**Product**
A palletizing robot arm with a gripper for filled sacks, delivered on its own base.

**Who needs it and why**
- Bagging plants for cement, feed and fertiliser. Their crews still stack 50 kg sacks by hand.
- Plants move the machine between lines, and their own fitters look after it.
- Middle price: cost matters, but a stopped line costs more.

**Work**
- Carries 180 kg on the tool flange, gripper included, at 3,195 mm from the base axis.
- Serves pallets all round, with no dead sector.
- A quarter turn with full load at full reach takes 2 s at most.
- Takes sacks up to 50 kg and 600 × 400 × 150 mm, keeps them level and lays them within 5 mm.
- Arm and sack stay where they are if power or air fails.

**Site**
- Stands free on level paving. It must not tip with full load at full reach, even if the crew skips a set-up step.
- It may be fixed to a foundation for work at full speed.
- The base fits a bay of 3.1 × 2.4 m, ready for transport.
- Complete machine: 2,500 kg at most, the limit of the site's lifting gear.
- Abrasive dust and hosing down: drives, gears and electrics to IP65.

**Connections**
- 400 V three-phase through a separate control cabinet, and air at 6 bar.
- Tool flange to ISO 9409-1-125-6-M10.

**Service**
- Motors, wrist cables and the gripper can be changed on site.

**Volume**
- 300 a year.

---

**What the load does to the machine**

1. Three cases size the arm and the skid.
   - Shoulder: with 180 kg at full reach I estimate 10.1 kN m of weight.
   - Floor: the arm tips with an estimated 14.4 kN m about the base axis, here with the gripper counted on top of the 180 kg.
   - Quarter turn: the load's inertia is 180 × 3.195² = 1,840 kg m², and the arm adds about as much. For 90° in 2 s, 3,700 kg m² × 1.57 rad/s² asks 5.8 kN m and a top speed of 90°/s.

**Keeping the sack level**

2. The arm has five driven axes: A1 turns the column, A2 and A3 lift, A5 levels the flange and A6 turns the sack. The alternative to A5 is a parallelogram of rods. The forearm points from 20° up to 125° down, so the rod's crank would sweep 145° and come within 17.5° of dead centre. There its lever shrinks to 30% and the rod force triples. A5 costs one 2.2 kW motor and its reducer instead.

3. The lengths follow from the reach: 350 + 1,350 × cos 5° + 1,220 + 280 = 3,195 mm, with the link arm at its lower limit and the forearm level.

**Torque at each joint**

4. Every axis has a servomotor with a holding brake and a two-stage cycloidal reducer, whose own bearings carry the joint.

| Axis | Needs | Ratio | Gives, rated / peak |
|---|---|---|---|
| A1 | 5.8 kN m in the ramp | 199 | 3.1 / 7.8 kN m, 105°/s |
| A2 | 10.1 − 5.8 = 4.3 kN m held | 201 | 4.6 / 12.25 kN m |
| A3 | 180 × 9.81 × 1.5 = 2.6 kN m, about 4.1 with forearm and wrist | 201 | 4.6 / 12.25 kN m |
| A5 | 180 × 9.81 × 0.28 = 0.49 kN m, about 0.6 with the wrist | 129 | 0.82 / 2.4 kN m |
| A6 | inertia of sack and gripper only | 91 | 0.45 / 1.2 kN m |

   The bolted joints hold by friction. At A1, 18 M16 screws give 18 × 100 kN × 0.15 × 0.14 m = 38 kN m against a peak of 7.8. At A5, 12 M10 give 12 × 42 × 0.15 × 0.056 = 4.2 kN m against 2.4.

5. A2 gets a counterbalance, because 10.1 kN m is more than twice its reducer's continuous rating. A bore of 56 and a rod of 36 leave 1,445 mm². At 231 bar that pulls 33 kN on a lever of 173 mm, or 5.8 kN m. Two nitrogen accumulators take the oil over a stroke of 185. If the gas is lost, the A2 brake has 55 × 201 = 11.1 kN m for an estimated 10.1. That is too close to count on: it must be checked with weighed parts, and a stronger brake chosen if it falls short.

**A full circle with cables inside**

6. A1 turns ±185°, so that no sector is dead. Cables outside the column would have to wrap round it, so A1 is hollow, with a 100 mm passage, and its motor stands beside the axis on a spur stage. The twist falls on 490 mm of upright conduit: 185° / 0.49 m = 378° a metre. The motor lines cross there as single fluoropolymer cores.

7. A fixed stop can't allow 370°. The column's lug therefore pushes a slider, which travels 92 mm each way in the base.

8. A6 is hollow too. Air and bus cross it in a rotary union with a slip ring, so neither is twisted over ±350°.

**Where iron goes and where aluminium goes**

9. Base, column and link arm are ductile iron, about 2.4 times as stiff as aluminium for the same section. The forearm and swing frame are A356, because their weight hangs far out; in iron they would weigh 2.6 times as much. Welded boxes would need the same thick reducer seats let in and machined. At 300 a year patterns pay, and sand casting gives seats, hollows and ribs in one piece.

**Holding a dusty sack**

10. Suction cups leak on porous paper and drop the sack when power fails. Two jaws with seven steel fingers each reach under it instead. Each 80 mm cylinder gives 3,016 N at 6 bar on an effective lever of 75.2 mm, or 227 N m. Half a sack at rest asks 245 N × 0.08 m = 20 N m; I estimate 99 in the fastest swing. Check valves shut when the valves lose power.

11. Sliding end guards set the room from 544 to 614 mm long. Their tabs sit on the finger bars' outer faces, which keeps all 410 mm between the bars free. On the inner faces, tabs and screw heads would leave 386, too little for a sack of 400.

**Standing on paving**

12. Two girders alone have their outer edge 410 mm from A1. With (1,863 + 180) kg × 9.81 = 20.0 kN they hold 8.2 kN m, and the robot tips. A cross beam in front and a rear beam, both 2,000 long, move the edge to 1,000 mm and the hold to 20.0 kN m, 1.4 times the need. Folding outriggers add to this, but safety doesn't rest on them.

13. At A1's full speed the swing adds about 7 kN m, which leaves a loose skid no margin. Free-standing work is limited to half speed and gentle ramps. Four 22 mm holes on 1,840 × 570 take M20 anchors for full speed. The anchors come as a kit with four safety switches, each on a plate under an anchor's nut and facing the nut's side, as an anchor without its nut holds nothing. This kit isn't in the model yet. The cabinet's safety control holds the lower speed and ramps until all four see their nuts.

**Making, at 300 a year**

- Five large castings: sand-cast round cores, with 2° of draft as the rule and 3 mm of stock on machined faces.
- Gears: 16MnCr5, hobbed and case-hardened, with ground bores. The flanks stay unground, and tooth backlash leaves room for distortion.
- Skid: S235 flats, channels and laser-cut webs, welded. The four foot pads are faced to one plane afterwards.
- Counterbalance: turned and milled steel, with piston and gland of cast iron. The barrel and manifold are honed in line after welding.
- Gripper: milled aluminium plates, and jaws of laser-cut and sawn steel, bored in line after welding.
- Bought: motors, reducers, bearings, seals, accumulators, cylinders, valves, union, clamps and connectors.

**Assembly and service**

1. Weld the skid, hang the outriggers and press in two locating pins.
2. Bolt the A1 reducer into the column and the base under it; set this on the skid with eight M24 bolts.
3. Fit the drag stop, the column's hose brackets, the A1 motor, and the A2 reducer and motor.
4. Add the link arm, then the forearm and the wrist, each built up on the bench.
5. Pin in the counterbalance without oil pressure, then fill it.
6. Fit the converter box, the hose clamps, and the gripper's adapter with the rotary union. Lay the cables, then fit the connector panel.
7. Hang the gripper from its adapter's rim on six screws. The adapter stays on the robot.

The wrist cables part at four couplers in the forearm's hatch.

**Check against the brief**

- 180 kg at 3,195 mm, gripper included: not shown. A2 holds 4.3 of its 4.6 kN m, 7% in hand on estimated masses. The parts must be weighed and the sum redone with cold gas; if it fails, the counterbalance must pull harder. With 180 kg besides the gripper, A2 would hold about 5.7 kN m and A3 about 4.8, both above their continuous rating.
- All round: met, 370°.
- Quarter turn in 2 s: about 1.75 s by torque when anchored, motor heating to be tested; missed when standing free at half speed.
- Sack size: met. The finger bars leave 2 × (225 − 20) = 410 mm for a width of 400, the guards up to 614 for a length of 600, and the screw heads under the raised press plate 366 − 213 = 153 above the fingers for a height of 150; the fit of filled sacks is to be tested.
- Level: met by A5's control, over the forearm's whole 145° and with 0.82 kN m for an estimated 0.6.
- Within 5 mm: to be tested. A1's spur backlash gives 0.32 / 140 / 37 × 3,195 = 0.2 mm; no axis measures its output.
- Power or air failure: brakes (A2 and A3 11.1 kN m for at most 4.3, A5 16 × 129 = 2.1 for 0.6) and check valves hold; slow air leakage to be tested.
- No tipping: met on level paving at rest, 1.4 times; an emergency stop at half speed is to be tested.
- Bay: met, 2.79 × 2.02 m of 3.1 × 2.4 with outriggers folded.
- Mass: met. The budget is 1,863 kg; the parts point to about 2,050 of the 2,500 allowed, mostly through a heavier skid.
- Moving between lines: the base has fork slots of 140 × 70 mm; the lift with the skid on, and its balance, have to be worked out.
- IP65: to be tested. The castings' hollows are open to the air.
- 400 V, 6 bar, tool flange: met, with 400 V motors, cylinders sized at 6 bar and six M10 on 125 mm.
- Site service: met, with the arm propped while a motor and its brake are out. The thin hose bends tightly at A5 and is a wearing part, whose life has to be tested.
- Cost: not costed; parts and labour must be priced before release.

Other weak spots:
- The reducers' tilting ratings have to be confirmed with the supplier.
- Safe margin against fatigue: missed in the link arm. Its wall under the counterbalance fork sees an estimated 139 MPa, near its fatigue limit. It must be thickened, by an amount to be worked out against fatigue and checked for room between the shoulder screws and the rod eye; this adds weight.
- The end stops take an overrun at jogging speed only. The cabinet therefore has safety-rated limits that let each axis run only as fast as it can still brake before its stop.
- Strength of the outriggers' hinges: missed. The upper hinge lugs have almost no margin at 8 kN on a foot. They must be thicker and the cross beam's flange under them reinforced, both sized for the worst load on a jack. That load has still to be worked out, and the beam's twist outside the girders checked against it.

To the buyer: the model that follows still shows the robot without three changes, the thicker wall in the link arm, the stronger outrigger hinges and the anchors' switches. All concern safety. We can't release it for building until all are in.

design.py (build123d, millimetres) builds the pieces and their assembly, and ends with product, the parts list, where each made piece names the folder of its shop programs. Its other words: bodies: what moves as one, the first standing still; joins: how the copies of a body hold; joints: a tree, each at 0 in the pose drawn; flexible: thin and springy; loops: pins that close a linkage; couples: gears, screws, belts and cables; followers: pushed along until they touch; order: each copy with the way it comes from, and how far; show: about six seconds of the product at work; pushed: stays until it is moved on; yearly: how many are made in a year; spec: the ratings, loads, sizes and flows of such a product; drives: what moves each axis; tools: tool points with their payload; harnesses: wires and cables with their ends, holds and runs, cut to length. Part 1 of 6:

FILE: design.py
"""Five-axis palletizing robot, 180 kg at 3195 reach, with a sack gripper, on a welded skid."""

import math
from bisect import bisect
from collections import namedtuple
from functools import cache
from itertools import accumulate
from types import SimpleNamespace as Sizes

from build123d import *


# ---------------------------------------------------------------- kinds of machined feature
# A plane's normal points out of the metal, toward the tool.
# Seat: a round or oblong cut that rises from its floor; void is the width already open in its middle, mouth the height of its lead-in.
Seat = namedtuple("Seat", "floor size height void mouth corner", defaults=(0, 0, 12))
# Holes: kind is drill, flat (flat-bottomed), notch (for mastering), ream, bore (flat-bottomed, H7) or tap; a tapped hole has its thread's depth; over is the rough metal above the face.
Holes = namedtuple("Holes", "face spots d depth kind thread pitch over", defaults=("drill", 0, 0, 0))
# Turned: steps of (diameter, z at which it ends) from start; grooves are (diameter at the root, from, to).
Turned = namedtuple("Turned", "start outside inside lead grooves", defaults=((), 0.5, ()))
COARSE = {3: 0.5, 4: 0.7, 5: 0.8, 6: 1, 8: 1.25, 10: 1.5, 12: 1.75, 16: 2, 20: 2.5, 24: 3}
CLEAR = {3: 3.4, 4: 4.5, 5: 5.5, 6: 6.6, 8: 9, 10: 11, 12: 13.5, 16: 17.5, 20: 22, 24: 26}
NUT = {8: (13, 6.8), 12: (18, 10.8), 24: (36, 21.5)}  # across flats and height, ISO 4032
WASHER = {8: (16, 8.4, 1.6)}  # outside, bore and thickness, ISO 7089
POINT_ANGLE, HSS_ANGLE, LEAD_IN = 140, 118, 1
SNUG, SLIP, RUN, TIGHT, DRIVEN = 0.01, 0.03, 0.06, 0.03, 0.06  # taken off, or added to, the shaft
SEAL_SQUEEZE = 0.15  # share of a lip seal's section
STOCK, DRAFT = 3, 2
MIDDLE = [(0, 0)]
UP, DOWN, NEAR, FAR, FORE, AFT = (0, 0, 1), (0, 0, -1), (0, -1, 0), (0, 1, 0), (1, 0, 0), (-1, 0, 0)


def polar(r, angle):
    return r * math.cos(math.radians(angle)), r * math.sin(math.radians(angle))


def circle_of(count, diameter, first=0.0):
    return [polar(diameter / 2, first + 360 * k / count) for k in range(count)]


def corners(length, width):
    return [(i * length / 2, j * width / 2) for i, j in ((1, 1), (-1, 1), (-1, -1), (1, -1))]


def pair(apart, angle=0.0):
    return circle_of(2, apart, angle)


def facing(origin, normal, x_dir=None):
    return Plane(origin, x_dir or (FAR if abs(tuple(normal)[0]) > 0.99 else FORE), normal)


def under(plane, z=0.0):
    """The plane at height z that looks the other way."""
    return Plane(plane.offset(z).origin, plane.x_dir, -plane.z_dir)


def beside(plane, x, y, z=0.0):
    return Plane(plane.from_local_coords((x, y, z)), plane.x_dir, plane.z_dir)


def side_plane(toward_viewer):
    return Plane.XZ.offset(toward_viewer)


def radial(plane, r, angle, z):
    """The plane that looks outward at a radius and an angle about a plane's normal; its y runs along that normal."""
    return Plane(plane.location * Rot(0, 0, angle) * Plane((r, 0, z), FAR, FORE).location)


# ---------------------------------------------------------------- axes and pose
SKID_HEIGHT = 400
A2_OUT, A2_UP, LINK_LENGTH, ARM_LENGTH, A6_OUT, FLANGE_DOWN = 350, 675, 1350, 1220, 280, 250
A1, A2, A3, A6 = 45, -80, 87.5, -45
A1_RANGE, A2_RANGE, A3_RANGE, A6_RANGE = (-185, 185), (-140, -5), (0, 155), (-350, 350)
MASTERING = Sizes(a1=-20, a2=-90, a3=90)  # the pose in which every gauge pin stands over its notch, with A5 and A6 at 0
PITCH_RANGE = (-20, 125)  # forearm below level, over which A5 keeps the flange down
LINK_SIDE, SWING_SIDE = -140, 150  # y of the reducers' output faces
A1_SEAT, TOOL_FLANGE_THICK = 205, 16

SKID = Rot(0, 0, -A1)
BASE = Pos(0, 0, SKID_HEIGHT) * SKID
COLUMN = Pos(0, 0, SKID_HEIGHT)
LINK = COLUMN * Pos(A2_OUT, 0, A2_UP) * Rot(0, A2, 0)
ARM = LINK * Pos(LINK_LENGTH, 0, 0) * Rot(0, A3, 0)
WRIST = ARM * Pos(ARM_LENGTH, 0, 0) * Rot(0, -A2 - A3, 0)
HAND = WRIST * Pos(A6_OUT, 0, -FLANGE_DOWN) * Rot(0, 0, A6)

# A drive's plane lies on its reducer's output face and looks toward its motor; each is given in the link that holds the case.
J1 = facing((0, 0, A1_SEAT), UP)
J2 = facing((A2_OUT, LINK_SIDE, A2_UP), FAR)
J3 = facing((0, LINK_SIDE, 0), FAR)
J5 = facing((ARM_LENGTH, SWING_SIDE, 0), NEAR)
J6 = facing((A6_OUT, 0, TOOL_FLANGE_THICK - FLANGE_DOWN), UP)
SHOULDER_HUB, ELBOW_HUB = facing((0, LINK_SIDE, 0), FAR), facing((LINK_LENGTH, LINK_SIDE, 0), FAR)
SWING_HUB = facing((0, SWING_SIDE, 0), NEAR)

# ---------------------------------------------------------------- bought cycloidal reducers
# case, flange and planets are spans along the axis; drain: radius, angle and bore of the oil way through the carrier; kg: case, carrier, disc, crank, bearing, seal, sun
# sun_bearing: bore, outside and width of the ball bearing, 61828 or 61814, that lies on a ledge in a hollow reducer's carrier
A1_REDUCER = Sizes(name="hollow cycloidal reducer size 320C, 37:1, 3136 N m, 7840 peak", output_d=330, pilot_d=380, flange_d=440, case=(8, 100), flange=(40, 70),
                   case_screw=12, case_spots=circle_of(24, 410, 7.5), case_thread=29, output_screw=16, output_spots=[polar(140, a + b) for a in (60, 180, 300) for b in (-35, -21, -7, 7, 21, 35)],
                   pins=60, pin_circle=344, pin_d=9, throw=1.8, module=2, sun=75, planet=45, planets=(104, 122), cam_d=52, journal_d=32, post_d=56, post_circle=240,
                   bore=120, sleeve_d=140, sun_bearing=(140, 175, 18), ledge=4, drain=(80, 15, 10), race=16, kg=(27, 27.5, 5.2, 1.5, 2.3, 0.2, 4.7))
MAIN_REDUCER = Sizes(name="cycloidal reducer size 500N, 201:1, 4900 N m, 12250 peak", output_d=253, pilot_d=284, flange_d=325, case=(8, 108), flange=(40, 76),
                     case_screw=12, case_spots=circle_of(24, 304, 7.5), case_thread=28, output_screw=16,
                     output_spots=[polar(r, a + b) for a in (60, 180, 300) for r, b in ((105, -16), (105, 0), (105, 16), (76, -12), (76, 12))],
                     pins=50, pin_circle=256, pin_d=8, throw=1.6, module=1.5, sun=18, planet=72, planets=(113, 129), cam_d=50, journal_d=30, post_d=60, post_circle=164,
                     bore=36, sleeve_d=0, face_ring=112, race=14, kg=(16.5, 23, 3.4, 1.9, 1, 0.15, 0.65))
A5_REDUCER = Sizes(name="cycloidal reducer size 100N, 129:1, 1000 N m, 2500 peak", output_d=140, pilot_d=160, flange_d=190, case=(5, 62), flange=(24, 46),
                   case_screw=8, case_spots=circle_of(16, 176, 11.25), case_thread=21, output_screw=10, output_spots=circle_of(12, 112, 15),
                   pins=40, pin_circle=142, pin_d=5, throw=1.1, module=1.25, sun=15, planet=48, planets=(66, 76), cam_d=28, journal_d=16, post_d=32, post_circle=92,
                   bore=22, sleeve_d=0, face_ring=90, race=8, kg=(3.9, 5.2, 0.75, 0.42, 0.2, 0.05, 0.19))
A6_REDUCER = Sizes(name="hollow cycloidal reducer size 50C, 32.2:1, 490 N m, 1225 peak", output_d=166, pilot_d=190, flange_d=222, case=(5, 62), flange=(22, 42),
                   case_screw=8, case_spots=circle_of(12, 207, 15), case_thread=23, output_screw=8, output_spots=circle_of(12, 125, 15),
                   pins=52, pin_circle=170, pin_d=5, throw=1, module=1.25, sun=60, planet=36, planets=(66, 76), cam_d=26, journal_d=14, post_d=24, post_circle=120,
                   bore=65, sleeve_d=75, sun_bearing=(70, 90, 10), ledge=2.5, drain=(60, 60, 6), race=8, kg=(4.9, 5.4, 0.85, 0.28, 0.27, 0.06, 0.7))

# ---------------------------------------------------------------- bought servomotors with brake and resolver
# bearing: outside, width; key: width, height above the shaft; end_thread: size and depth, DIN 332
MAIN_MOTOR = Sizes(name="AC servomotor 180 frame 400 V, 27 N m and 5.5 kW at 2000 rpm, 75 N m peak, up to 4000 rpm, with 24 V brake 55 N m, resolver and oil-tight shaft", frame=180, length=290, flange=18, pilot_d=130,
                   circle=200, screw=12, thread=20, shaft_d=28, shaft=60, end_thread=(10, 22), key=(8, 3), bearing=(72, 17), socket_d=26, kg=26)
A5_MOTOR = Sizes(name="AC servomotor 130 frame 400 V 2.2 kW, 7.5 N m, 22 peak, 4000 rpm, with 24 V brake 16 N m, resolver and oil-tight shaft", frame=130, length=180, flange=12, pilot_d=110,
                 circle=145, screw=8, thread=16, shaft_d=19, shaft=40, end_thread=(6, 16), key=(6, 2.5), bearing=(52, 12), socket_d=20, kg=9)
A6_MOTOR = Sizes(name="AC servomotor 110 frame 400 V 2 kW, 6 N m, 18 peak, 4000 rpm, with 24 V brake 13 N m, resolver and oil-tight shaft", frame=110, length=245, flange=12, pilot_d=95,
                 circle=130, screw=8, thread=16, shaft_d=19, shaft=40, end_thread=(6, 16), key=(6, 2.5), bearing=(52, 12), socket_d=20, kg=8.5)
PILOT_HEIGHT, SHAFT_SHOULDER, SOCKET_HEIGHT, SOCKETS_FROM_END, CORD = 3.5, 5, 18, (95, 45), 3
SHAFT_SEAL = (6, 6)  # section and width of the lip seal in a motor's pilot, which keeps the gear oil from its winding and brake
MAIN_MOTOR_FACE, MAIN_MOTOR_WALL, A5_MOTOR_FACE, A5_MOTOR_WALL = 200, 35, 122, 28

# ---------------------------------------------------------------- spur stages of the two hollow axes
# The flanks are not ground after hardening, as the shop has no gear grinder; the backlash leaves room for what the quench moves
# relief: the bore of the shoulder over the bearing, which touches its outer ring only; washer: diameter and thickness at the pinion's end
A1_STAGE = Sizes(module=2, wheel=140, pinion=26, backlash=0.16, teeth=(134, 158), web=12, recess_d=240, hub_d=46, screw=8, spots=circle_of(8, 176), collar_d=196,
                 bearing=(175, 160, 178), relief=167, seal=(150, 192, 204), tube_bore=100, tube_nose=114.5, tube_collar=(130, 6), motor_face=225, washer=(34, 6), end_screw=45)
A6_STAGE = Sizes(module=1.5, wheel=93, pinion=33, backlash=0.12, teeth=(86, 100), web=7, recess_d=116, hub_d=36, screw=5, spots=circle_of(6, 98), collar_d=110,
                 bearing=(95, 103, 113), relief=90, seal=(85, 122, 132), tube_bore=60, tube_nose=61.4, tube_collar=(72, 4), motor_face=149, washer=(25, 4), end_screw=30)
RELIEF_DEEP, TUBE_RING_AT, DRAIN_RING, SEAL_LEAD = 2, 8, 10, 20
END_FLOAT = 0.5  # sun and centre gear stand on a ball bearing in the carrier, and their upper bearing stays this far from its shoulder
OIL_PLUG, OIL_PLUG_PITCH, OIL_PLUG_LENGTH = 16, 1.5, 10  # DIN 906
SMALL_PLUG, SMALL_PLUG_PITCH, SMALL_PLUG_LENGTH = 10, 1, 8  # DIN 906
# A gauge cartridge looks across its joint at a track on the other link. The mastering gauge pushes its pin on to the track, and finds the notch as the axis turns
CARTRIDGE, CARTRIDGE_PITCH, CARTRIDGE_THREAD, CARTRIDGE_REACH, PIN_CLEAR = 10, 1, 11, 33, 2
HOLDER, HOLDER_END, HOLDER_SPOTS = (82, 25, 12), 12, [(42, 0), (60, 0)]  # its cartridge stands at the origin
BUFFER_D, BUFFER_HEIGHT, BUFFER_STUD, BUFFER_STUD_LENGTH = 40, 25, 8, 16


def centres(stage):
    return stage.module * (stage.wheel + stage.pinion) / 2


M1 = Plane(J1.from_local_coords((0, centres(A1_STAGE), A1_STAGE.motor_face)), FAR, UP)
M2 = Plane(J2.offset(MAIN_MOTOR_FACE).origin, AFT, FAR)
M3 = J3.offset(MAIN_MOTOR_FACE)
M5 = Plane(J5.offset(A5_MOTOR_FACE).origin, AFT, NEAR)
M6 = Plane(J6.from_local_coords((0, centres(A6_STAGE), A6_STAGE.motor_face)), AFT, UP)


def tapped(face, spots, d, thread, over=0, pitch=0):
    return Holes(face, spots, d, thread + math.ceil(3 * (pitch or COARSE[d])), "tap", thread, pitch, over)


def tapped_through(face, spots, d, thick, over=0, pitch=0):
    return tapped(face, spots, d, thick + math.ceil(2.5 * (pitch or COARSE[d])), over, pitch)


def oil_ports(face, spots, thick):
    return tapped_through(face, spots, OIL_PLUG, thick, STOCK, OIL_PLUG_PITCH)


def case_seat(j, r, rim, rim_d):
    """Rim, flange seat, H7 pilot bore and screw ring for a reducer's case."""
    shroud = r.flange_d + 3
    return [Seat(under(j, rim), rim_d, STOCK + 1, shroud - 12),
            Seat(under(j, r.flange[1]), shroud, r.flange[1] - rim, r.pilot_d - 12, r.flange[1] - rim),
            Seat(under(j, r.case[1] + 2), r.pilot_d, r.case[1] + 2 - r.flange[1], r.pilot_d - 12, r.case[1] + 2 - r.flange[1]),
            tapped(under(j, r.flange[1]), r.case_spots, r.case_screw, r.case_thread)]


def carrier_seat(j, r, face_d, void, thick, spot_d=0, over=12):
    """Face, H7 recess, screw holes and spot faces for a reducer's output."""
    lip = min(r.case[0] - 2, 4)
    return [Seat(j.offset(lip), face_d, STOCK + 1, r.output_d - 12),
            Seat(j, r.output_d, lip + STOCK + 1, void, lip),
            Holes(j, r.output_spots, CLEAR[r.output_screw], thick + 6),
            Holes(under(j, -thick - STOCK), r.output_spots, spot_d or 1.5 * r.output_screw + 3, STOCK, "flat", over=over)]


def face_ring_seat(j, r, void):
    """The recess of the O-ring that keeps the oil off the screws of a solid reducer's output."""
    return Seat(j.offset(-0.8 * CORD), r.face_ring + 2 * CORD, 0.8 * CORD, void)


def motor_seat(m, motor, size, void, wall=0):
    """Face, H7 pilot and four threads for a motor. The pilot of one on a reducer's axis goes through its wall, and is cut in one holding with the reducer's seat."""
    if wall:
        pilot = Seat(under(m, STOCK + 1), motor.pilot_d, wall + STOCK + 2, void)
    else:
        pilot = Seat(m.offset(-PILOT_HEIGHT - 1.5), motor.pilot_d, PILOT_HEIGHT + 1.5, void, PILOT_HEIGHT + 1.5)
    return [Seat(m, size, STOCK + 1, min(void, 0.6 * motor.pilot_d)), pilot, tapped(m, circle_of(4, motor.circle, 45), motor.screw, motor.thread)]


def stage_seats(j, r, s):
    """Bores for a centre gear's bearing and for the lip seal on the cable tube."""
    (race_d, race_from, race_to), (seal_d, _, seal_to) = s.bearing, s.seal
    seal_deep = seal_to - race_to - RELIEF_DEEP
    return [Seat(under(j, race_from + 1), race_d + 30, STOCK + 1, r.bore), Seat(under(j, race_to), race_d, race_to - race_from - 1, r.bore, race_to - race_from - 1),
            Seat(under(j, race_to + RELIEF_DEEP), s.relief, RELIEF_DEEP, r.bore), Seat(under(j, seal_to), seal_d, seal_deep, r.bore, seal_deep)]


def cartridge_hole(face):
    return tapped_through(face, MIDDLE, CARTRIDGE, CARTRIDGE_THREAD + 3, pitch=CARTRIDGE_PITCH)


def holder_face(j, track_r, angle, z):
    """The face of a gauge holder whose cartridge looks in at a round track; its x runs along the joint's axis."""
    face = radial(j, track_r + CARTRIDGE_REACH, angle, z)
    return Plane(face.origin, j.z_dir, face.z_dir)


def holder_seat(face):
    """The flat under a gauge holder: the wall of a cut that is made with the reducer's seat."""
    floor = Plane(face.from_local_coords((HOLDER[0] - HOLDER_END + 1, 0, 1)), face.y_dir, -face.x_dir)
    return Seat(floor, (2 * HOLDER[1] + 2, 2 * HOLDER[2] + 2), 44)


def holder_threads(face):
    return tapped(face.offset(-HOLDER[2]), HOLDER_SPOTS, 6, 11)


def buffer_hole(face):
    return tapped(face, MIDDLE, BUFFER_STUD, BUFFER_STUD_LENGTH + 3)


def notch(face):
    return Holes(face, MIDDLE, 8, 0.5, "notch", over=STOCK)


# ---------------------------------------------------------------- hose clamps
THICK_HOSE, THIN_HOSE, WRIST_HOSE = 63.4, 47.8, 38.7  # corrugated conduits of 48, 36 and 29 bore
MAIN_CABLE, WRIST_CABLE, SIGNAL_CABLE, BUS_CABLE = 14.5, 9, 6.8, 5
COUPLER_HALF = 18  # from a feed-through's shoulder to either mouth
CLIP_WAYS, CLIP_HIGH = [(13, WRIST_CABLE), (25, SIGNAL_CABLE)], 11  # distance from the screw, bore
CLAMP_WIDTH, CLAMP_WALL, CLAMP_FOOT, CLAMP_SCREWS_APART, CLAMP_LENGTH = 36, 8, 10, 100, 120
THIN_HIGH, STACKED_HIGH = 38, 102  # hose centres above a clamp's foot


def clamp_holes(face):
    return tapped(face, pair(CLAMP_SCREWS_APART, 90), 8, 18)


# ---------------------------------------------------------------- base frame
FOOT, FOOT_THICK, FOOT_PAD, FOOT_CORNER = 830, 30, 190, 105
FOOT_BOLTS = [(i * x, j * y) for x, y in ((290, 372), (372, 290)) for i in (1, -1) for j in (1, -1)]
FOOT_PINS, FOOT_PIN_D = [(340, 340), (-340, -340)], 20
BASE_PARTING, BASE_WALL, BASE_FLAT, BASE_SEAT_THICK = 12, 12, 398, 35
DRUM = [(0, 6), (414, 6), (415, BASE_PARTING), (414, 28), (406, 34, 6), (394, 192, 34), (222, 200, 10), (218, 226), (196, 226), (194, 202, 4), (184, 202, 4), (183, 212), (0, 212)]
DRUM_ROOM = [(0, -60), (372, -60), (376, 34), (393, 44, 6), (383, 180, 24), (200, 188, 10), (180, 167), (55, 167), (53, 260), (0, 260)]
FORK_SLOT, FORK_SLOT_AT, FORK_BRIDGE = (140, 70), (305, 130), 190  # width, height; y, z; the wall between its two mouths
APRON_WIDTH, APRON_FLOOR, APRON_BACK = 320, 100, 226  # the recess between the fork slots
APRON_RIBS, APRON_RIB = (-100, 100), (114, 70, 18)  # y; length, height, thickness
TOWER_PLAN, TOWER_TOP, TOWER_DRAFT = [(-412, -225), (-300, -262), (-230, -240), (-230, 240), (-300, 262), (-412, 225)], 330, 1.5
TOWER_ROOMS = [((-351, 0, 220), (80, 410), 80), ((-354, 198, 290), (62, 30), 270), ((-354, -198, 290), (62, 30), 270)]  # ceiling, size, height; 30 mm of iron stand behind each buffer
LUG_SWEEP, LUG_FLOOR = 342, 246
STOP_POCKET, STOP_POCKET_AT, STOP_FLOOR = (44, 306), -364, 234
STOP_COVER_SPOTS = [(-385, 180), (-335, 180), (-385, -180), (-335, -180)]
PANEL_WINDOW, PANEL, PANEL_SPOTS = (240, 120), (300, 160, 5), corners(276, 136)
PANEL_FACE = Plane(Pos(TOWER_PLAN[0][0], 0, BASE_PARTING) * Rot(0, TOWER_DRAFT, 0) * Plane((0, 0, 104), NEAR, AFT).location)
BASE_CLAMP_FACE = facing((-262, 0, 160), DOWN)
BASE_EARTH_FACE, BASE_EARTH_PAD, BASE_EARTH_SPOTS = facing((-255, -125, 160), DOWN), (30, 66), pair(36, 90)  # milled, and masked from the paint
BASE_CUTS = [*carrier_seat(J1, A1_REDUCER, 376, 100, BASE_SEAT_THICK), Seat(BASE_EARTH_FACE, (BASE_EARTH_PAD[0] + 12, BASE_EARTH_PAD[1] + 12), STOCK + 1),
             Seat(J1.offset(-A1_STAGE.tube_collar[1]), A1_STAGE.tube_collar[0] + 1, A1_STAGE.tube_collar[1], 100, A1_STAGE.tube_collar[1]),
             Seat(facing((-325, 0, TOWER_TOP), UP), (190, 540), STOCK + 1),
             Seat(facing((STOP_POCKET_AT, 0, STOP_FLOOR), UP), STOP_POCKET, TOWER_TOP - STOP_FLOOR, 0, TOWER_TOP - STOP_FLOOR, 11),
             Seat(facing((STOP_POCKET_AT + 44, 0, LUG_FLOOR + 8), UP), (64, 290), TOWER_TOP - LUG_FLOOR - 8),
             tapped(facing((0, 0, TOWER_TOP), UP), STOP_COVER_SPOTS, 8, 18),
             Holes(facing((0, 0, FOOT_THICK), UP), FOOT_BOLTS, 48, 2, "flat"), Holes(facing((0, 0, FOOT_THICK), UP), FOOT_BOLTS, CLEAR[24], FOOT_THICK + 0.3, "flat"),
             *[Seat(facing((x, y, 0), DOWN), (FOOT_PAD + 30, FOOT_PAD + 30), STOCK + 1) for x, y in corners(FOOT - FOOT_PAD, FOOT - FOOT_PAD)],
             Holes(facing((0, 0, 0), DOWN), [(x, -y) for x, y in FOOT_PINS], FOOT_PIN_D, 20, "ream")]
BASE_DRAINS = Holes(facing((0, 0, 200), UP), [(170, 195), (170, -195), (-170, 195), (-170, -195)], 10, 22, over=STOCK)
A1_TRACK, A1_GAUGE_ANGLE, A1_GAUGE_AT = 219, 37.5, 218
A1_DRAIN_SPOT, A1_DRAIN_LEVEL = polar(*A1_REDUCER.drain[:2]), 183  # the oil leaves through the carrier and a gallery that ends in the apron
A1_DRAIN = Holes(facing((APRON_BACK + 4, A1_DRAIN_SPOT[1], A1_DRAIN_LEVEL), FORE), MIDDLE, OIL_PLUG, 163, "tap", OIL_PLUG_LENGTH + 4, OIL_PLUG_PITCH, STOCK)
BASE_JIG = [BASE_DRAINS, tapped(PANEL_FACE, PANEL_SPOTS, 6, 14), clamp_holes(BASE_CLAMP_FACE), notch(radial(Plane.XY, A1_TRACK, A1_GAUGE_ANGLE + MASTERING.a1, A1_GAUGE_AT)),
            tapped(BASE_EARTH_FACE, BASE_EARTH_SPOTS, 8, 21), A1_DRAIN, Holes(J1, [A1_DRAIN_SPOT], A1_REDUCER.drain[2], A1_SEAT - A1_DRAIN_LEVEL)]

# ---------------------------------------------------------------- rotating column
RING_D, RING_BOTTOM, DECK = 490, 250, 426
TURRET = [(0, RING_BOTTOM - STOCK), (RING_D / 2, RING_BOTTOM - STOCK), (RING_D / 2, 345), (RING_D / 2 - 3, 348), (RING_D / 2 - 3, DECK, 44), (0, DECK)]
TURRET_ROOM = [(0, 215), (218, 215), (218, 272), (187, 272), (187, 316, 3), (210, 324, 6), (210, 393, 26), (104, 393, 8), (100, 363), (84, 363), (84, 380), (72, 380), (72, 406), (63, 406), (63, 450), (0, 450)]
SCALLOPS, SCALLOP_WIDTH, SCALLOP_TOP, SCALLOP_DEEP = 24, 30, 300, 12
COLUMN_PARTING = 104  # distances toward the near side, as in the rows
SPINE = [(-435, 533, 680, 84, 180), (-300, 452, 680, 80, 178), (-180, 392, 680, 78, 176), (-40, 380, 698, 76, 174),
         (70, 380, 738, 68, 162), (170, 380, 795, 10, 129), (260, 402, 835, -36, 128), (350, 452, 852, -42, 128), (450, 520, 820, -36, 128)]
SPINE_ROOM = [(-492, 578, 632, 96, 168, 22), (-445, 546, 664, 98, 166, 26), (-300, 476, 662, 95, 162, 30), (-180, 424, 660, 93, 160, 32), (-40, 420, 678, 91, 158, 32),
              (70, 420, 716, 86, 146, 29), (110, 420, 736, 74, 134, 29), (170, 416, 772, 30, 113, 38), (250, 420, 800, -12, 111, 50), (320, 462, 800, -20, 111, 52)]
TAIL = [(0, 80), (79, 80, 12), (80, COLUMN_PARTING), (78, 184, 12), (0, 184)]
SPINE_WINDOWS, SPINE_WINDOW_D, CHAMBER_WALL = [(-170, 560), (40, 585)], 100, [(0, 0), (173, 0), (178, MAIN_MOTOR_FACE), (0, MAIN_MOTOR_FACE)]
BARREL = [(0, 7), (194, 7), (196, -LINK_SIDE - COLUMN_PARTING), (190, 165, 30), (142, MAIN_MOTOR_FACE - 4, 10), (0, MAIN_MOTOR_FACE - 4)]
BARREL_ROOM = [(0, -38), (157, -38), (160, 20), (160, 73), (139, 73), (139, 120), (164, 130, 6), (162, 150, 10), (130, 165, 10), (62, 165), (59, 250), (0, 250)]
MOTOR_RIBS, REST_PAD = (-32, 32), Seat(facing((A2_OUT, -56, 872), UP), (164, 154), STOCK + 1)  # the casting rests on these while it is bored
STOP_LUG, STOP_LUG_SPAN = [(222, 48), (292, 25, 30), (335, 25, 14)], (256, 320)  # one side of its plan; from, to
BALANCER_PIVOT, BALANCER_SIDE = (-435, 605), -270
PIVOT_FACE, PIVOT_BOSS_D, PIVOT_PIN_D, PIVOT_PIN_DEEP = facing((BALANCER_PIVOT[0], -229.5, BALANCER_PIVOT[1]), NEAR), 104, 50, 80
HORN_SIDE, LEDGE_SIDE, LEDGE_ROOT = -205, -220, 130
# One hollow flank slopes from the ring up to the barrel. The link arm's hub turns in its saddle, and the front buffer lands where the horn's lane ends.
FLANK = [(20, 360, 412, 90, 212, (3, 2.4), 185), (110, 353, 440, 76, 228, (3.5, 2.4), 190), (190, 354, 474, 0, 232, (4, 2.4), 192), (260, 363, 504, -20, 232, (4.5, 2.4), 192),
         (335, 386, 544, -26, 230, (4.5, 2.4), 188), (400, 430, 590, -26, 184, (4, 2.6), 146), (460, 478, 630, -20, 140, (4, 3), 110), (502, 530, 650, -6, 126, (4, 3), COLUMN_PARTING),
         (532, 620, 670, 40, 120, (4, 3), COLUMN_PARTING)]
SADDLE, HORN_LANE, ANVIL_AT = [(0, 13), (202, 13), (246, -36, 20), (250, -110), (0, -110)], -176, 335
FLANK_ROOM = [(130, 376, 428, 110, 208, 20), (190, 376, 452, 70, 210, 24), (250, 384, 470, 50, 210, 28), (290, 400, 490, 34, 204, 30), (345, 422, 500, 24, 150, 32), (400, 456, 530, 20, 128, 30),
              (440, 482, 560, 24, 112, 26), (475, 516, 580, 36, 108, 22)]
FLANK_WALL = 16
REAR_LEDGE = [(37, 626), (106, 576), (89, 552), (66, 569), (22, 508), (-3, 526), (41, 587), (20, 602)]  # a shelf as long as the rear buffer slides, on a rib along its thrust
BRACKET_FACES = [radial(Plane.XY, RING_D / 2 + 3, angle, 358) for angle in (155, 259)]
BRACKET_PAD, BRACKET_SPOTS = (110, 56), pair(70)
SHELF_FACE, SHELF_PAD, SHELF_SPOTS = Plane((-355, -70, 580), AFT, FAR), (170, 60), pair(120)
A1_OIL, A2_OIL = oil_ports(facing((0, 0, DECK), UP), [(-140, 40), (135, 90)], 34), oil_ports(J2.offset(MAIN_MOTOR_FACE - 4), pair(232, 90), 32)
MOTOR_PILOTS = Holes(M1, circle_of(4, MAIN_MOTOR.circle, 45)[1:3], 10, 42, over=STOCK)
A2_TRACK, A2_GAUGE_ANGLE, HUB_GAUGE_AT = 176, -40, -20
COLUMN_GAUGES = [holder_face(Plane.XY, A1_TRACK, A1_GAUGE_ANGLE, A1_GAUGE_AT), holder_face(J2, A2_TRACK, A2_GAUGE_ANGLE, HUB_GAUGE_AT)]
COLUMN_CUTS = [*case_seat(J1, A1_REDUCER, RING_BOTTOM - A1_SEAT, RING_D + 16), *stage_seats(J1, A1_REDUCER, A1_STAGE), *motor_seat(M1, MAIN_MOTOR, (200, 200), 60),
               *case_seat(J2, MAIN_REDUCER, 10, 398), *motor_seat(M2, MAIN_MOTOR, (200, 200), 118, MAIN_MOTOR_WALL), *map(holder_seat, COLUMN_GAUGES),
               Seat(PIVOT_FACE, PIVOT_BOSS_D + 16, STOCK + 1), Seat(PIVOT_FACE.offset(-PIVOT_PIN_DEEP), PIVOT_PIN_D, PIVOT_PIN_DEEP, PIVOT_PIN_D - 2 * STOCK, PIVOT_PIN_DEEP)]
COLUMN_JIG = [A1_OIL, A2_OIL, *map(holder_threads, COLUMN_GAUGES), *[tapped(f, BRACKET_SPOTS, 10, 22) for f in BRACKET_FACES], tapped(SHELF_FACE, SHELF_SPOTS, 10, 23)]

# ---------------------------------------------------------------- link arm
LINK_PARTING, LINK_WALL, HUB_THICK = 222, 15, 40
LINK_ROWS = [(-190, -238, 196, 185, 360), (10, -238, 196, 185, 360), (150, -216, 168, 185, 358), (300, -186, 136, 185, 352), (500, -160, 123, 185, 344), (800, -136, 118, 185, 334),
             (1000, -128, 121, 185, 328), (1150, -133, 133, 185, 324), (1250, -148, 148, 185, 316), (1340, -158, 158, 185, 284), (1508, -158, 158, 185, 280)]
ARCH, ARCH_FLOOR = [(-62, 152), (-22, 131), (40, 118), (92, 84), (108, 0), (96, -88), (60, -175), (26, -256)], 234
DISH = (132, (165, 195), -18)  # floor radius; rim half-axes; rim's shift
ELBOW_POCKET_D, SHOULDER_BOSS_D, ELBOW_BOSS_D = 246, 350, 290
# The fork's slot is cored 6 clear of the rod eye on each side. The bearing floats by 0.5 each way between two machined faces: a boss on the inner cheek,
# which is faced through the outer cheek's bore while the link arm lies on its finished hubs, and the shoulder of the pin
EYE_AT, EYE_PIN_D, EYE_HEAD_D, EYE_BOSS_D, EYE_GAP, EYE_SLOT_WIDTH = (-10, 175), 35, 50, 45, 56, 62
EYE_LUG = [(-62, 150), (-50, 228), (22, 238), (130, 165), (64, 120), (-20, 132)]
EYE_SLOT = [(-140, 98), (18, 98, 12), (12, 134, 8), (30, 142), (150, 220), (150, 290), (-140, 290)]
# Under the fork the side wall stands on the hub with its whole thickness, and the inside corners of the slot and the arch are filleted
WALL_FOOT, WALL_FILLET = [(-90, 185), (-30, 126, 40), (60, 116, 40), (170, 116), (170, 185)], 8
KEEPER_FACE = Plane((EYE_AT[0], -352, EYE_AT[1]), (math.cos(math.radians(-20)), 0, math.sin(math.radians(-20))), NEAR)
EYE_SEAT = beside(side_plane(-BALANCER_SIDE - EYE_GAP / 2), *EYE_AT)
EYE_SEAT_DEEP = EYE_SEAT.origin.Y - KEEPER_FACE.origin.Y
KEEPER, KEEPER_SHIFT, KEEPER_SPOTS = (88, 52, 6), 15, [(0, 0), (38, 0)]
FRONT_HORN, REAR_HORN = [(14, -200), (14, -306), (60, -306), (215, -170)], [(130, 130), (162, 204), (218, 204), (218, 120)]
ELBOW_LUG = (212, 44)  # reach, width
A3_TRACK, A3_GAUGE_ANGLE = 163, 65
A3_NOTCH_FACE = radial(ELBOW_HUB, A3_TRACK, A3_GAUGE_ANGLE + MASTERING.a3, HUB_GAUGE_AT)
HORN_FACES = [Plane(Pos(FRONT_HORN[0][0], -LINK_PARTING, -280) * Rot(0, 0, -DRAFT) * Plane((0, LINK_PARTING + HORN_SIDE, 0), FAR, AFT).location),
              Plane(Pos(190, -LINK_PARTING, REAR_HORN[1][1]) * Rot(-DRAFT, 0, 0) * Pos(0, LINK_PARTING + HORN_SIDE, 0))]
LINK_CLAMP_FACES = [facing((205, -365, -20), NEAR), facing((1105, -335, -14), NEAR)]
LINK_EARTH_FACE = facing((300, -349, -25), NEAR)
HUB_OIL = oil_ports(under(SHOULDER_HUB, -HUB_THICK - STOCK), [(0, 0), (LINK_LENGTH, 0)], HUB_THICK)
LINK_CUTS = [*carrier_seat(SHOULDER_HUB, MAIN_REDUCER, SHOULDER_BOSS_D + 8, 100, HUB_THICK), *carrier_seat(ELBOW_HUB, MAIN_REDUCER, ELBOW_BOSS_D + 8, 100, HUB_THICK),
             *[face_ring_seat(hub, MAIN_REDUCER, 100) for hub in (SHOULDER_HUB, ELBOW_HUB)], Seat(LINK_EARTH_FACE, 26, 5),
             Seat(beside(KEEPER_FACE, KEEPER_SHIFT, 0), (KEEPER[0] + 6, KEEPER[1] + 6), 16, corner=KEEPER[1] / 2 + 2),
             Holes(KEEPER_FACE, MIDDLE, EYE_HEAD_D, EYE_SEAT_DEEP, "bore"), Holes(KEEPER_FACE, MIDDLE, EYE_PIN_D, 148, "bore"), tapped(KEEPER_FACE, KEEPER_SPOTS[1:], 10, 18), *map(clamp_holes, LINK_CLAMP_FACES)]
LINK_JIG = [HUB_OIL, tapped_through(LINK_EARTH_FACE, MIDDLE, 8, LINK_WALL + 2), *map(buffer_hole, HORN_FACES),
            notch(radial(SHOULDER_HUB, A2_TRACK, A2_GAUGE_ANGLE - MASTERING.a2, HUB_GAUGE_AT)), notch(A3_NOTCH_FACE)]

# ---------------------------------------------------------------- forearm
ARM_PARTING = 35
ARM_ROWS = [(-205, -112, 208, -46, 116), (-150, -128, 213, -48, 119), (0, -150, 212, -50, 121), (130, -124, 203, -50, 121), (230, -96, 193, -49, 121), (430, -68, 168, -44, 119),
            (700, -54, 143, -36, 112), (950, -59, 137, -35, 116), (1080, -76, 136, -35, 136), (1160, -98, 131, -35, 144), (1240, -112, 114, -35, 145)]
ARM_ROOM = [(-192, -82, 178, -18, 88, 32), (-165, -104, 197, -34, 105, 44), (130, -102, 190, -37, 108, 48), (230, -83, 180, -36, 108, 52), (430, -56, 155, -31, 106, 56),
            (700, -42, 131, -24, 100, 59), (950, -47, 125, -23, 103, 60), (1080, -61, 123, -22, 121, 60), (1170, -68, 78, -20, 131, 50)]
ELBOW_DRUM = [(0, 10), (186, 10, 3), (190, -LINK_SIDE - ARM_PARTING), (187, 165, 30), (142, MAIN_MOTOR_FACE - 4, 10), (0, MAIN_MOTOR_FACE - 4)]
HEAD_FACE, HEAD_D = facing((ARM_LENGTH, -150, 0), NEAR), 242
HEAD_DRUM = [(0, 17), (110, 17), (113, 95, 20), (123, 125, 20), (126, SWING_SIDE + ARM_PARTING), (HEAD_D / 2, 303), (0, 303)]
HEAD_ROOM = [(0, 5), (92, 5), (93, 17), (93, 43), (77, 43), (76, 94, 8), (52, 94), (52, 125), (85, 125), (85, 119), (92, 119), (92, 303), (91, 333), (0, 333)]
COVER_SPOTS, COVER_WINDOW, COVER_WINDOW_D, COVER_WINDOW_CAST = circle_of(3, 210, 23), (-30, 19), 94, 74
ELBOW_BUFFER_R, ELBOW_BUFFER_SIDE = 190, -160
ELBOW_POST = [(165, 49), (220, 49), (208, 104), (150, 146), (122, 130)]  # a buttress along the drum's rim: outward, and back from the lug's last place
ELBOW_BOSS_FRAMES = [(Rot(0, -angle, 0), way) for angle, way in zip(A3_RANGE, (1, -1))]
ELBOW_BUFFER_FACES = [Plane(turn * Pos(ELBOW_BUFFER_R, -ARM_PARTING, -way * ELBOW_POST[0][1]) * Rot(way * DRAFT, 0, 0) * facing((0, ARM_PARTING + ELBOW_BUFFER_SIDE, 0), (0, 0, way)).location)
                      for turn, way in ELBOW_BOSS_FRAMES]
# A5 stops on a lug at the far side of the head, which meets a horn of the swing frame at either end. The lug carries one buffer and the rear horn the other.
# Lug and horns are drawn outward along the lug, and across it
HEAD_LUG, HEAD_LUG_ANGLE, HEAD_LUG_SIDE = [(95, -21), (179, -21), (179, 21), (95, 21)], 140, 126
WRIST_BUFFER_R, WRIST_BUFFER_SIDE = 150, 104
HEAD_LUG_FRAME = Pos(ARM_LENGTH, 0, 0) * Rot(0, -HEAD_LUG_ANGLE, 0)
HEAD_BUFFER_FACE = Plane(HEAD_LUG_FRAME * Pos(WRIST_BUFFER_R, -ARM_PARTING, HEAD_LUG[0][1]) * Rot(DRAFT, 0, 0) * facing((0, ARM_PARTING + WRIST_BUFFER_SIDE, 0), DOWN).location)
ARM_CLAMP_FACES = [facing((510, -150, 52), NEAR), facing((1020, -150, 48), NEAR)]
ELBOW_BRACKET_FACE, ELBOW_BRACKET_SPOTS = facing((308, -134, 32), NEAR), pair(72, 90)
SIDE_BOSS, SIDE_BOSS_D, SIDE_RIB = facing((246, -138, 73), NEAR), 44, (Plane((224, -131, 16), (22, 0, 57), NEAR), (100, 12))  # a round pad by the elbow, and the rib that runs down from it
HATCH_FACE, HATCH, HATCH_WINDOW, HATCH_SPOTS = facing((470, 52, 48), FAR), (190, 120, 6), (140, 70), corners(164, 94)
HATCH_COUPLERS = [(x, 0) for x in (-54, -18, 18, 54)]
OUTLET_FACE, OUTLET_GLANDS, OUTLET_THREAD = facing((858, 42, 27), FAR), pair(48), 32
# A hand reaches the A5 motor's plugs through this window
PLUG_HATCH_FACE, PLUG_HATCH, PLUG_WINDOW, PLUG_HATCH_SPOTS = facing((1005, 42, 30), FAR), (150, 100, 3), (108, 64), corners(130, 80)
TAIL_BOSS, CORE_HOLE, CORE_HOLE_D = 72, facing((-228, -ARM_PARTING, 135), AFT), 50
LOAD_POSTS = [(640, 50), (790, 50)]  # threads for a supplementary load
A3_OIL = oil_ports(J3.offset(MAIN_MOTOR_FACE - 4), pair(232, 90), 32)
A5_PORTS = [oil_ports(radial(J5, 112, angle, 80), MIDDLE, 36) for angle in (-90, 90)]  # drain and filler
A3_GAUGE = holder_face(J3, A3_TRACK, A3_GAUGE_ANGLE, HUB_GAUGE_AT)
HEAD_RIM, A5_GAUGE_R, A5_GAUGE_ANGLE = 20, 103, 150
LOAD_FACE = side_plane(118)
LOAD_HOLES = [Holes(LOAD_FACE, LOAD_POSTS, 10, 90), Holes(under(LOAD_FACE, -165), [(x, -z) for x, z in LOAD_POSTS], 10, 90)]
ARM_CUTS = [*case_seat(J3, MAIN_REDUCER, 10, 384)[1:], *motor_seat(M3, MAIN_MOTOR, (200, 200), 118, MAIN_MOTOR_WALL), holder_seat(A3_GAUGE),
            *case_seat(J5, A5_REDUCER, HEAD_RIM, 230), *motor_seat(M5, A5_MOTOR, 174, 100, A5_MOTOR_WALL),
            Seat(HEAD_FACE, HEAD_D + 10, STOCK + 1, 170), tapped(HEAD_FACE, COVER_SPOTS, 8, 18), *map(clamp_holes, ARM_CLAMP_FACES),
            Seat(HATCH_FACE, (HATCH[0] + 16, HATCH[1] + 16), STOCK + 1, 60), tapped(HATCH_FACE, HATCH_SPOTS, 6, 14),
            Seat(PLUG_HATCH_FACE, (PLUG_HATCH[0] + 16, PLUG_HATCH[1] + 16), STOCK + 1, 54), tapped(PLUG_HATCH_FACE, PLUG_HATCH_SPOTS, 6, 15)]
ARM_JIG = [A3_OIL, *A5_PORTS, tapped(LOAD_FACE, LOAD_POSTS, 12, 30), holder_threads(A3_GAUGE), notch(under(beside(J5, *polar(A5_GAUGE_R, A5_GAUGE_ANGLE)), HEAD_RIM)),
           *map(buffer_hole, [*ELBOW_BUFFER_FACES, HEAD_BUFFER_FACE]), tapped_through(ELBOW_BRACKET_FACE, ELBOW_BRACKET_SPOTS, 10, 26), tapped_through(OUTLET_FACE, OUTLET_GLANDS, OUTLET_THREAD, 22, pitch=1.5)]
COVER_THICK, COVER_BEVEL, COVER_HOLLOW_D, COVER_HOLLOW, COVER_SCREW_SEAT, COVER_BOSS_D = 22, 9, 192, 11, 10, 52
COVER_SHELL = [(0, -STOCK), (HEAD_D / 2 - 0.5, -STOCK), (HEAD_D / 2, COVER_THICK - COVER_BEVEL, 4), (HEAD_D / 2 - COVER_BEVEL, COVER_THICK, 4), (0, COVER_THICK)]  # as cast
WRIST_COVER_CUTS = [Seat(facing((*COVER_WINDOW, -0.3), UP), COVER_WINDOW_D, COVER_THICK + 0.3, COVER_WINDOW_CAST),
                    *[Seat(facing((*spot, COVER_SCREW_SEAT), UP), 38, COVER_THICK - COVER_SCREW_SEAT) for spot in COVER_SPOTS],
                    Holes(facing((0, 0, COVER_SCREW_SEAT), UP), COVER_SPOTS, CLEAR[8], COVER_SCREW_SEAT + 0.5, "flat")]

# ---------------------------------------------------------------- swing frame
POT_PARTING, POT_TOP = 49, 145  # heights above the A6 reducer's output face
POT = [(0, -13), (119, -13), (122, POT_PARTING), (116, POT_PARTING + 3), (112, POT_TOP, 16), (0, POT_TOP)]
POT_ROOM = [(0, -60), (107, -60), (109, -5), (109, 39), (92, 39), (91, 124, 8), (62, 124, 5), (60, 101), (44, 101), (44, 110), (39, 110), (39, 129), (35, 129), (33, 190), (0, 190)]
SWING_DEEP = 62
SWING_DISC = [(0, -SWING_DEEP), (80, -SWING_DEEP, 16), (117, -24, 10), (117, 0), (96, 0), (94, 6), (42, 6), (40, -4), (0, -4)]
SWING_ROWS = [(-30, 136, 186, -100, 92), (45, 96, 207, -140, 84), (110, 48, 210, -166, 30), (160, -10, 200, -177, -45), (200, -52, 180, -179, -90), (262, -56, 140, -176, -98)]
NECK_ROOM = [(70, 96, 192, -136, 40), (110, 66, 194, -153, 5), (160, 10, 184, -164, -66), (200, -32, 164, -166, -106), (240, -32, 140, -164, -114)]
NECK_WINDOW, NECK_WINDOW_D = facing((136, 230, -112), FAR), 40
# With 180 kg on the flange the web's fillet bears 18 MPa from weight, and 33 more either way as A1 starts or stops at its peak torque.
HEAD_SWEEP_D, WEB_FILLET, WEB_WALL, SWING_HUB_THICK = 264, 25, 16, 40

# Twelve screws of 42 kN hold 4200 N m by friction, against A5's peak of 2400; their washers press the casting with 106 MPa, and a dowel clocks it
A5_WASHER, A5_DOWEL_SPOT = (25, 10.5, 4), [(-60, 0)]
FLATTED_PIN = Sizes(d=10, shank=6, sunk=9, high=10, nose=3, land=2.5)  # DIN 6321, flatted toward the pilot, which alone centres the joint
A5_DOWEL_HOLE = Holes(under(Plane.XY), A5_DOWEL_SPOT, FLATTED_PIN.d, FLATTED_PIN.high + 2, "flat")
WRIST_BRACKET_FACE = facing((236, -123, -146), NEAR)
RISER_PAD = facing((0, SWING_SIDE + 24, -136), DOWN)
STOP_HORN, HORN_SPAN = [(126, 45), (174, 45), (168, 92), (126, 98)], (82, 130)  # drawn with the lug at the end of its range; the rear one runs on to its web
HORN_WEB, HORN_WEB_THICK = [(60, 45), *STOP_HORN[1:3], (84, 104, 20), (30, 66)], 48  # it carries the rear horn on the disc
REAR_HORN_FRAME, FRONT_HORN_FRAME = (Rot(0, pitch - HEAD_LUG_ANGLE, 0) for pitch in PITCH_RANGE)
SWING_BUFFER_FACE = Plane(REAR_HORN_FRAME * facing((WRIST_BUFFER_R, WRIST_BUFFER_SIDE, STOP_HORN[0][1]), DOWN).location)
A5_CLIP_FACE = Plane((0, SWING_SIDE + SWING_DEEP, 0), (1, 0, -1), FAR)
A5_OIL = Holes(under(SWING_HUB, -SWING_DEEP), pair(48, 90), OIL_PLUG, SWING_DEEP, "tap", OIL_PLUG_LENGTH + 4, OIL_PLUG_PITCH, STOCK)
A6_OIL = oil_ports(J6.offset(POT_TOP), [(72, -25), (-72, -25)], 22)
TOOL_FLANGE_D, A6_GAUGE_ANGLE, A6_GAUGE_AT = 178, 60, -2
A5_GAUGE = under(beside(SWING_HUB, *polar(A5_GAUGE_R, A5_GAUGE_ANGLE)), HEAD_RIM - CARTRIDGE_REACH).rotated((0, -A5_GAUGE_ANGLE, 0))
A6_GAUGE = radial(J6, TOOL_FLANGE_D / 2 + CARTRIDGE_REACH, A6_GAUGE_ANGLE, A6_GAUGE_AT)
A5_GAUGE_SEAT = Holes(beside(A5_GAUGE, 5, 0, STOCK), MIDDLE, 36, STOCK, "flat", over=40)
A6_GAUGE_SEAT = Seat(Plane(A6_GAUGE.from_local_coords((0, 11, 13)), A6_GAUGE.x_dir, DOWN), (54, 26), 23)
STAY_FACE, STAY_PAD, STAY_SPOTS = beside(J6, 0, -62, A6_STAGE.motor_face), (50, 22), pair(30)
SWING_CUTS = [*case_seat(J6, A6_REDUCER, -10, 250), *stage_seats(J6, A6_REDUCER, A6_STAGE), *motor_seat(M6, A6_MOTOR, (124, 124), 50),
              *carrier_seat(SWING_HUB, A5_REDUCER, 196, 76, SWING_HUB_THICK, A5_WASHER[0] + 1, SWING_DEEP - SWING_HUB_THICK), Holes(SWING_HUB, A5_DOWEL_SPOT, FLATTED_PIN.shank, FLATTED_PIN.sunk + 2, "ream"),
              Seat(STAY_FACE, (STAY_PAD[0] + 12, STAY_PAD[1] + 12), STOCK + 1), face_ring_seat(SWING_HUB, A5_REDUCER, 76)]
SWING_JIG = [A5_OIL, A6_OIL, cartridge_hole(A5_GAUGE), cartridge_hole(A6_GAUGE), tapped(STAY_FACE, STAY_SPOTS, 6, 15), tapped(WRIST_BRACKET_FACE, pair(44), 8, 18), tapped(A5_CLIP_FACE, MIDDLE, 6, 14),
             buffer_hole(SWING_BUFFER_FACE)]

# ---------------------------------------------------------------- small pieces of the drives
def centre_gear(r, s):
    face = s.teeth[1] - s.teeth[0]
    return Turned(0, [(s.module * (s.wheel + 2), face)], [(r.sleeve_d + 10, s.web), (s.recess_d, face)], 0.3), Holes(facing((0, 0, s.web), UP), s.spots, CLEAR[s.screw], s.web + 0.5)


def pinion(s, motor):
    """It is keyed, and a washer and a screw in the shaft's end draw it against the shaft's shoulder."""
    length = s.motor_face - SHAFT_SHOULDER - s.teeth[0] + 1
    return Turned(0, [(s.module * (s.pinion + 2), s.teeth[1] - s.teeth[0] + 2), (s.hub_d, length)], [(s.washer[0] + 1, 2 * s.washer[1]), (motor.shaft_d, length)], 0.3)


def washer_level(s):
    return s.teeth[0] - 1 + s.washer[1]


def cable_tube(r, s):
    """Collar, press seat and seal land."""
    return Turned(-s.tube_collar[1], [(s.tube_collar[0], 0), (r.bore + TIGHT, r.flange[0]), (r.bore - RUN, s.motor_face - 4)], [(s.tube_bore, s.motor_face - 4)], 0.3)


def with_nose(outside, s):
    """A cable tube's outside ends in a cone whose tip is smaller than the seal's free lip, so that it opens the lip as it goes through."""
    (land, _), (_, end) = outside[-2:]
    return [*outside[:-2], (land, end - (land - s.tube_nose / 2) / math.tan(math.radians(SEAL_LEAD))), (s.tube_nose / 2, end)]


# The tool side follows ISO 9409-1-125-6-M10.
TOOL_PILOT, TOOL_SPOTS, TOOL_DOWEL, WRIST_BORE = 80, circle_of(6, 125, 30), [(62.5, 0)], A6_STAGE.tube_bore
TOOL_FLANGE = Turned(0, [(TOOL_FLANGE_D, TOOL_FLANGE_THICK + 3)],
                     [(TOOL_PILOT, 7), (WRIST_BORE, TOOL_FLANGE_THICK - A6_STAGE.tube_collar[1]), (A6_STAGE.tube_collar[0] + 1, TOOL_FLANGE_THICK), (A6_REDUCER.output_d, TOOL_FLANGE_THICK + 3)])
TOOL_FLANGE_CUTS = [tapped_through(under(Plane.XY), TOOL_SPOTS, 10, TOOL_FLANGE_THICK), Holes(under(Plane.XY), TOOL_DOWEL, 10, 12, "ream"),
                    Holes(under(Plane.XY), A6_REDUCER.output_spots, CLEAR[8], TOOL_FLANGE_THICK + 1), Holes(under(Plane.XY), A6_REDUCER.output_spots, 15, 9, "flat")]
A6_DRAIN_SPOT = polar(*A6_REDUCER.drain[:2])  # its plug is reached through the gripper
A6_DRAIN = tapped_through(under(beside(Plane.XY, *A6_DRAIN_SPOT)), MIDDLE, SMALL_PLUG, TOOL_FLANGE_THICK, pitch=SMALL_PLUG_PITCH)
TOOL_FLANGE_JIG = [A6_DRAIN, notch(radial(Plane.XY, TOOL_FLANGE_D / 2, A6_GAUGE_ANGLE, TOOL_FLANGE_THICK + A6_GAUGE_AT))]

# ---------------------------------------------------------------- A1 drag stop
# The controller's limits brake every axis short of its stops. The buffers take an overrun at jogging speed; after a crash they are renewed, with the slider.
SLIDER_WIDTH, SLIDER_NOSE, SLIDER_PLAY = 70, -300, 0.2
SLIDER_BACK, SLIDER_FRONT = (STOP_POCKET_AT + way * (STOP_POCKET[0] / 2 - SLIDER_PLAY) for way in (-1, 1))
SLIDER = [(SLIDER_BACK, STOP_FLOOR, 3), (SLIDER_FRONT, STOP_FLOOR, 3), (SLIDER_FRONT, 268, 11), (SLIDER_NOSE, 268, 3), (SLIDER_NOSE, TOWER_TOP - 2 * SLIDER_PLAY, 3), (SLIDER_BACK, TOWER_TOP - 2 * SLIDER_PLAY, 3)]
SLIDER_FACES = [facing((STOP_POCKET_AT, way * SLIDER_WIDTH / 2, 290), (0, way, 0)) for way in (-1, 1)]
SLIDER_TRAVEL = (STOP_POCKET[1] - SLIDER_WIDTH) / 2 - BUFFER_HEIGHT - 1  # the pad's rim meets the pocket's round corners first
STOP_COVER, STOP_COVER_THICK = [(-402, -200), (-305, -208), (-270, -150), (-270, 150), (-305, 208), (-402, 200)], 6

# ---------------------------------------------------------------- hydropneumatic counterbalance; its x runs from the rear pin to the rod eye
# Oil on the rod side is filled to 175 bar with the link arm upright; at full reach it stands at 231 bar, pulls 33 kN and takes 5.8 of A2's 10.1 kN m
PIVOT = (COLUMN * Pos(BALANCER_PIVOT[0], BALANCER_SIDE, BALANCER_PIVOT[1])).position
EYE = (LINK * Pos(EYE_AT[0], BALANCER_SIDE, EYE_AT[1])).position
BALANCER = Plane(PIVOT, EYE - PIVOT, (EYE - PIVOT).cross(Vector(FAR))).location
ROD_EYE = BALANCER * Pos((EYE - PIVOT).length, 0, 0)
BORE, ROD_D, ROD_LENGTH, ROD_THREAD, PISTON_THREAD, PISTON_LENGTH = 56, 36, 345, 24, 40, 52
# Each eye holds a sealed double-row roller bearing against a shoulder, behind a DIN 472 circlip (thickness, groove, lug height, width)
REAR_EYE = Sizes(d=100, shank=70, neck=84, width=80, pin=PIVOT_PIN_D, bore=80, race=40, shoulder=68, clip=(2.5, 83.5, 8.5, 7), spacer=20.5, nipple=135)
FRONT_EYE = Sizes(d=84, shank=85, neck=46, width=50, pin=EYE_PIN_D, bore=62, race=36, shoulder=53, clip=(2, 65, 7.3, 5.5), spacer=9.5, nipple=-58)
NIPPLE = Sizes(thread=6, deep=5.5, across=7, body=3, bead=6.5, head=7.5)  # DIN 71412 A
BARREL_D, BARREL_LENGTH, BARREL_SPIGOT, BARREL_SOCKET, MANIFOLD_THICK = 70, 320, 68, 10, 50
GUIDE_WIDTH, GUIDE_THICK, GUIDE_GAP = 9.7, 1.5, 0.2  # piston and rod run on guide tapes, clear of the metal
LARGE_SEAL, SMALL_SEAL = (18.7, 26, 1.5), (13.7, 20.6, 2)  # bonded seals for M18 and G1/4
MANIFOLD_AT = REAR_EYE.shank + BARREL_LENGTH - BARREL_SOCKET
MANIFOLD_SIDE = [(22, 135), (22, 62), (52, 32), (52, -32), (22, -62), (22, -135)]
GALLERY, ACCUMULATOR_SPOTS, GLAND_SPOTS = 22, pair(206, 90), circle_of(4, 80, 45)
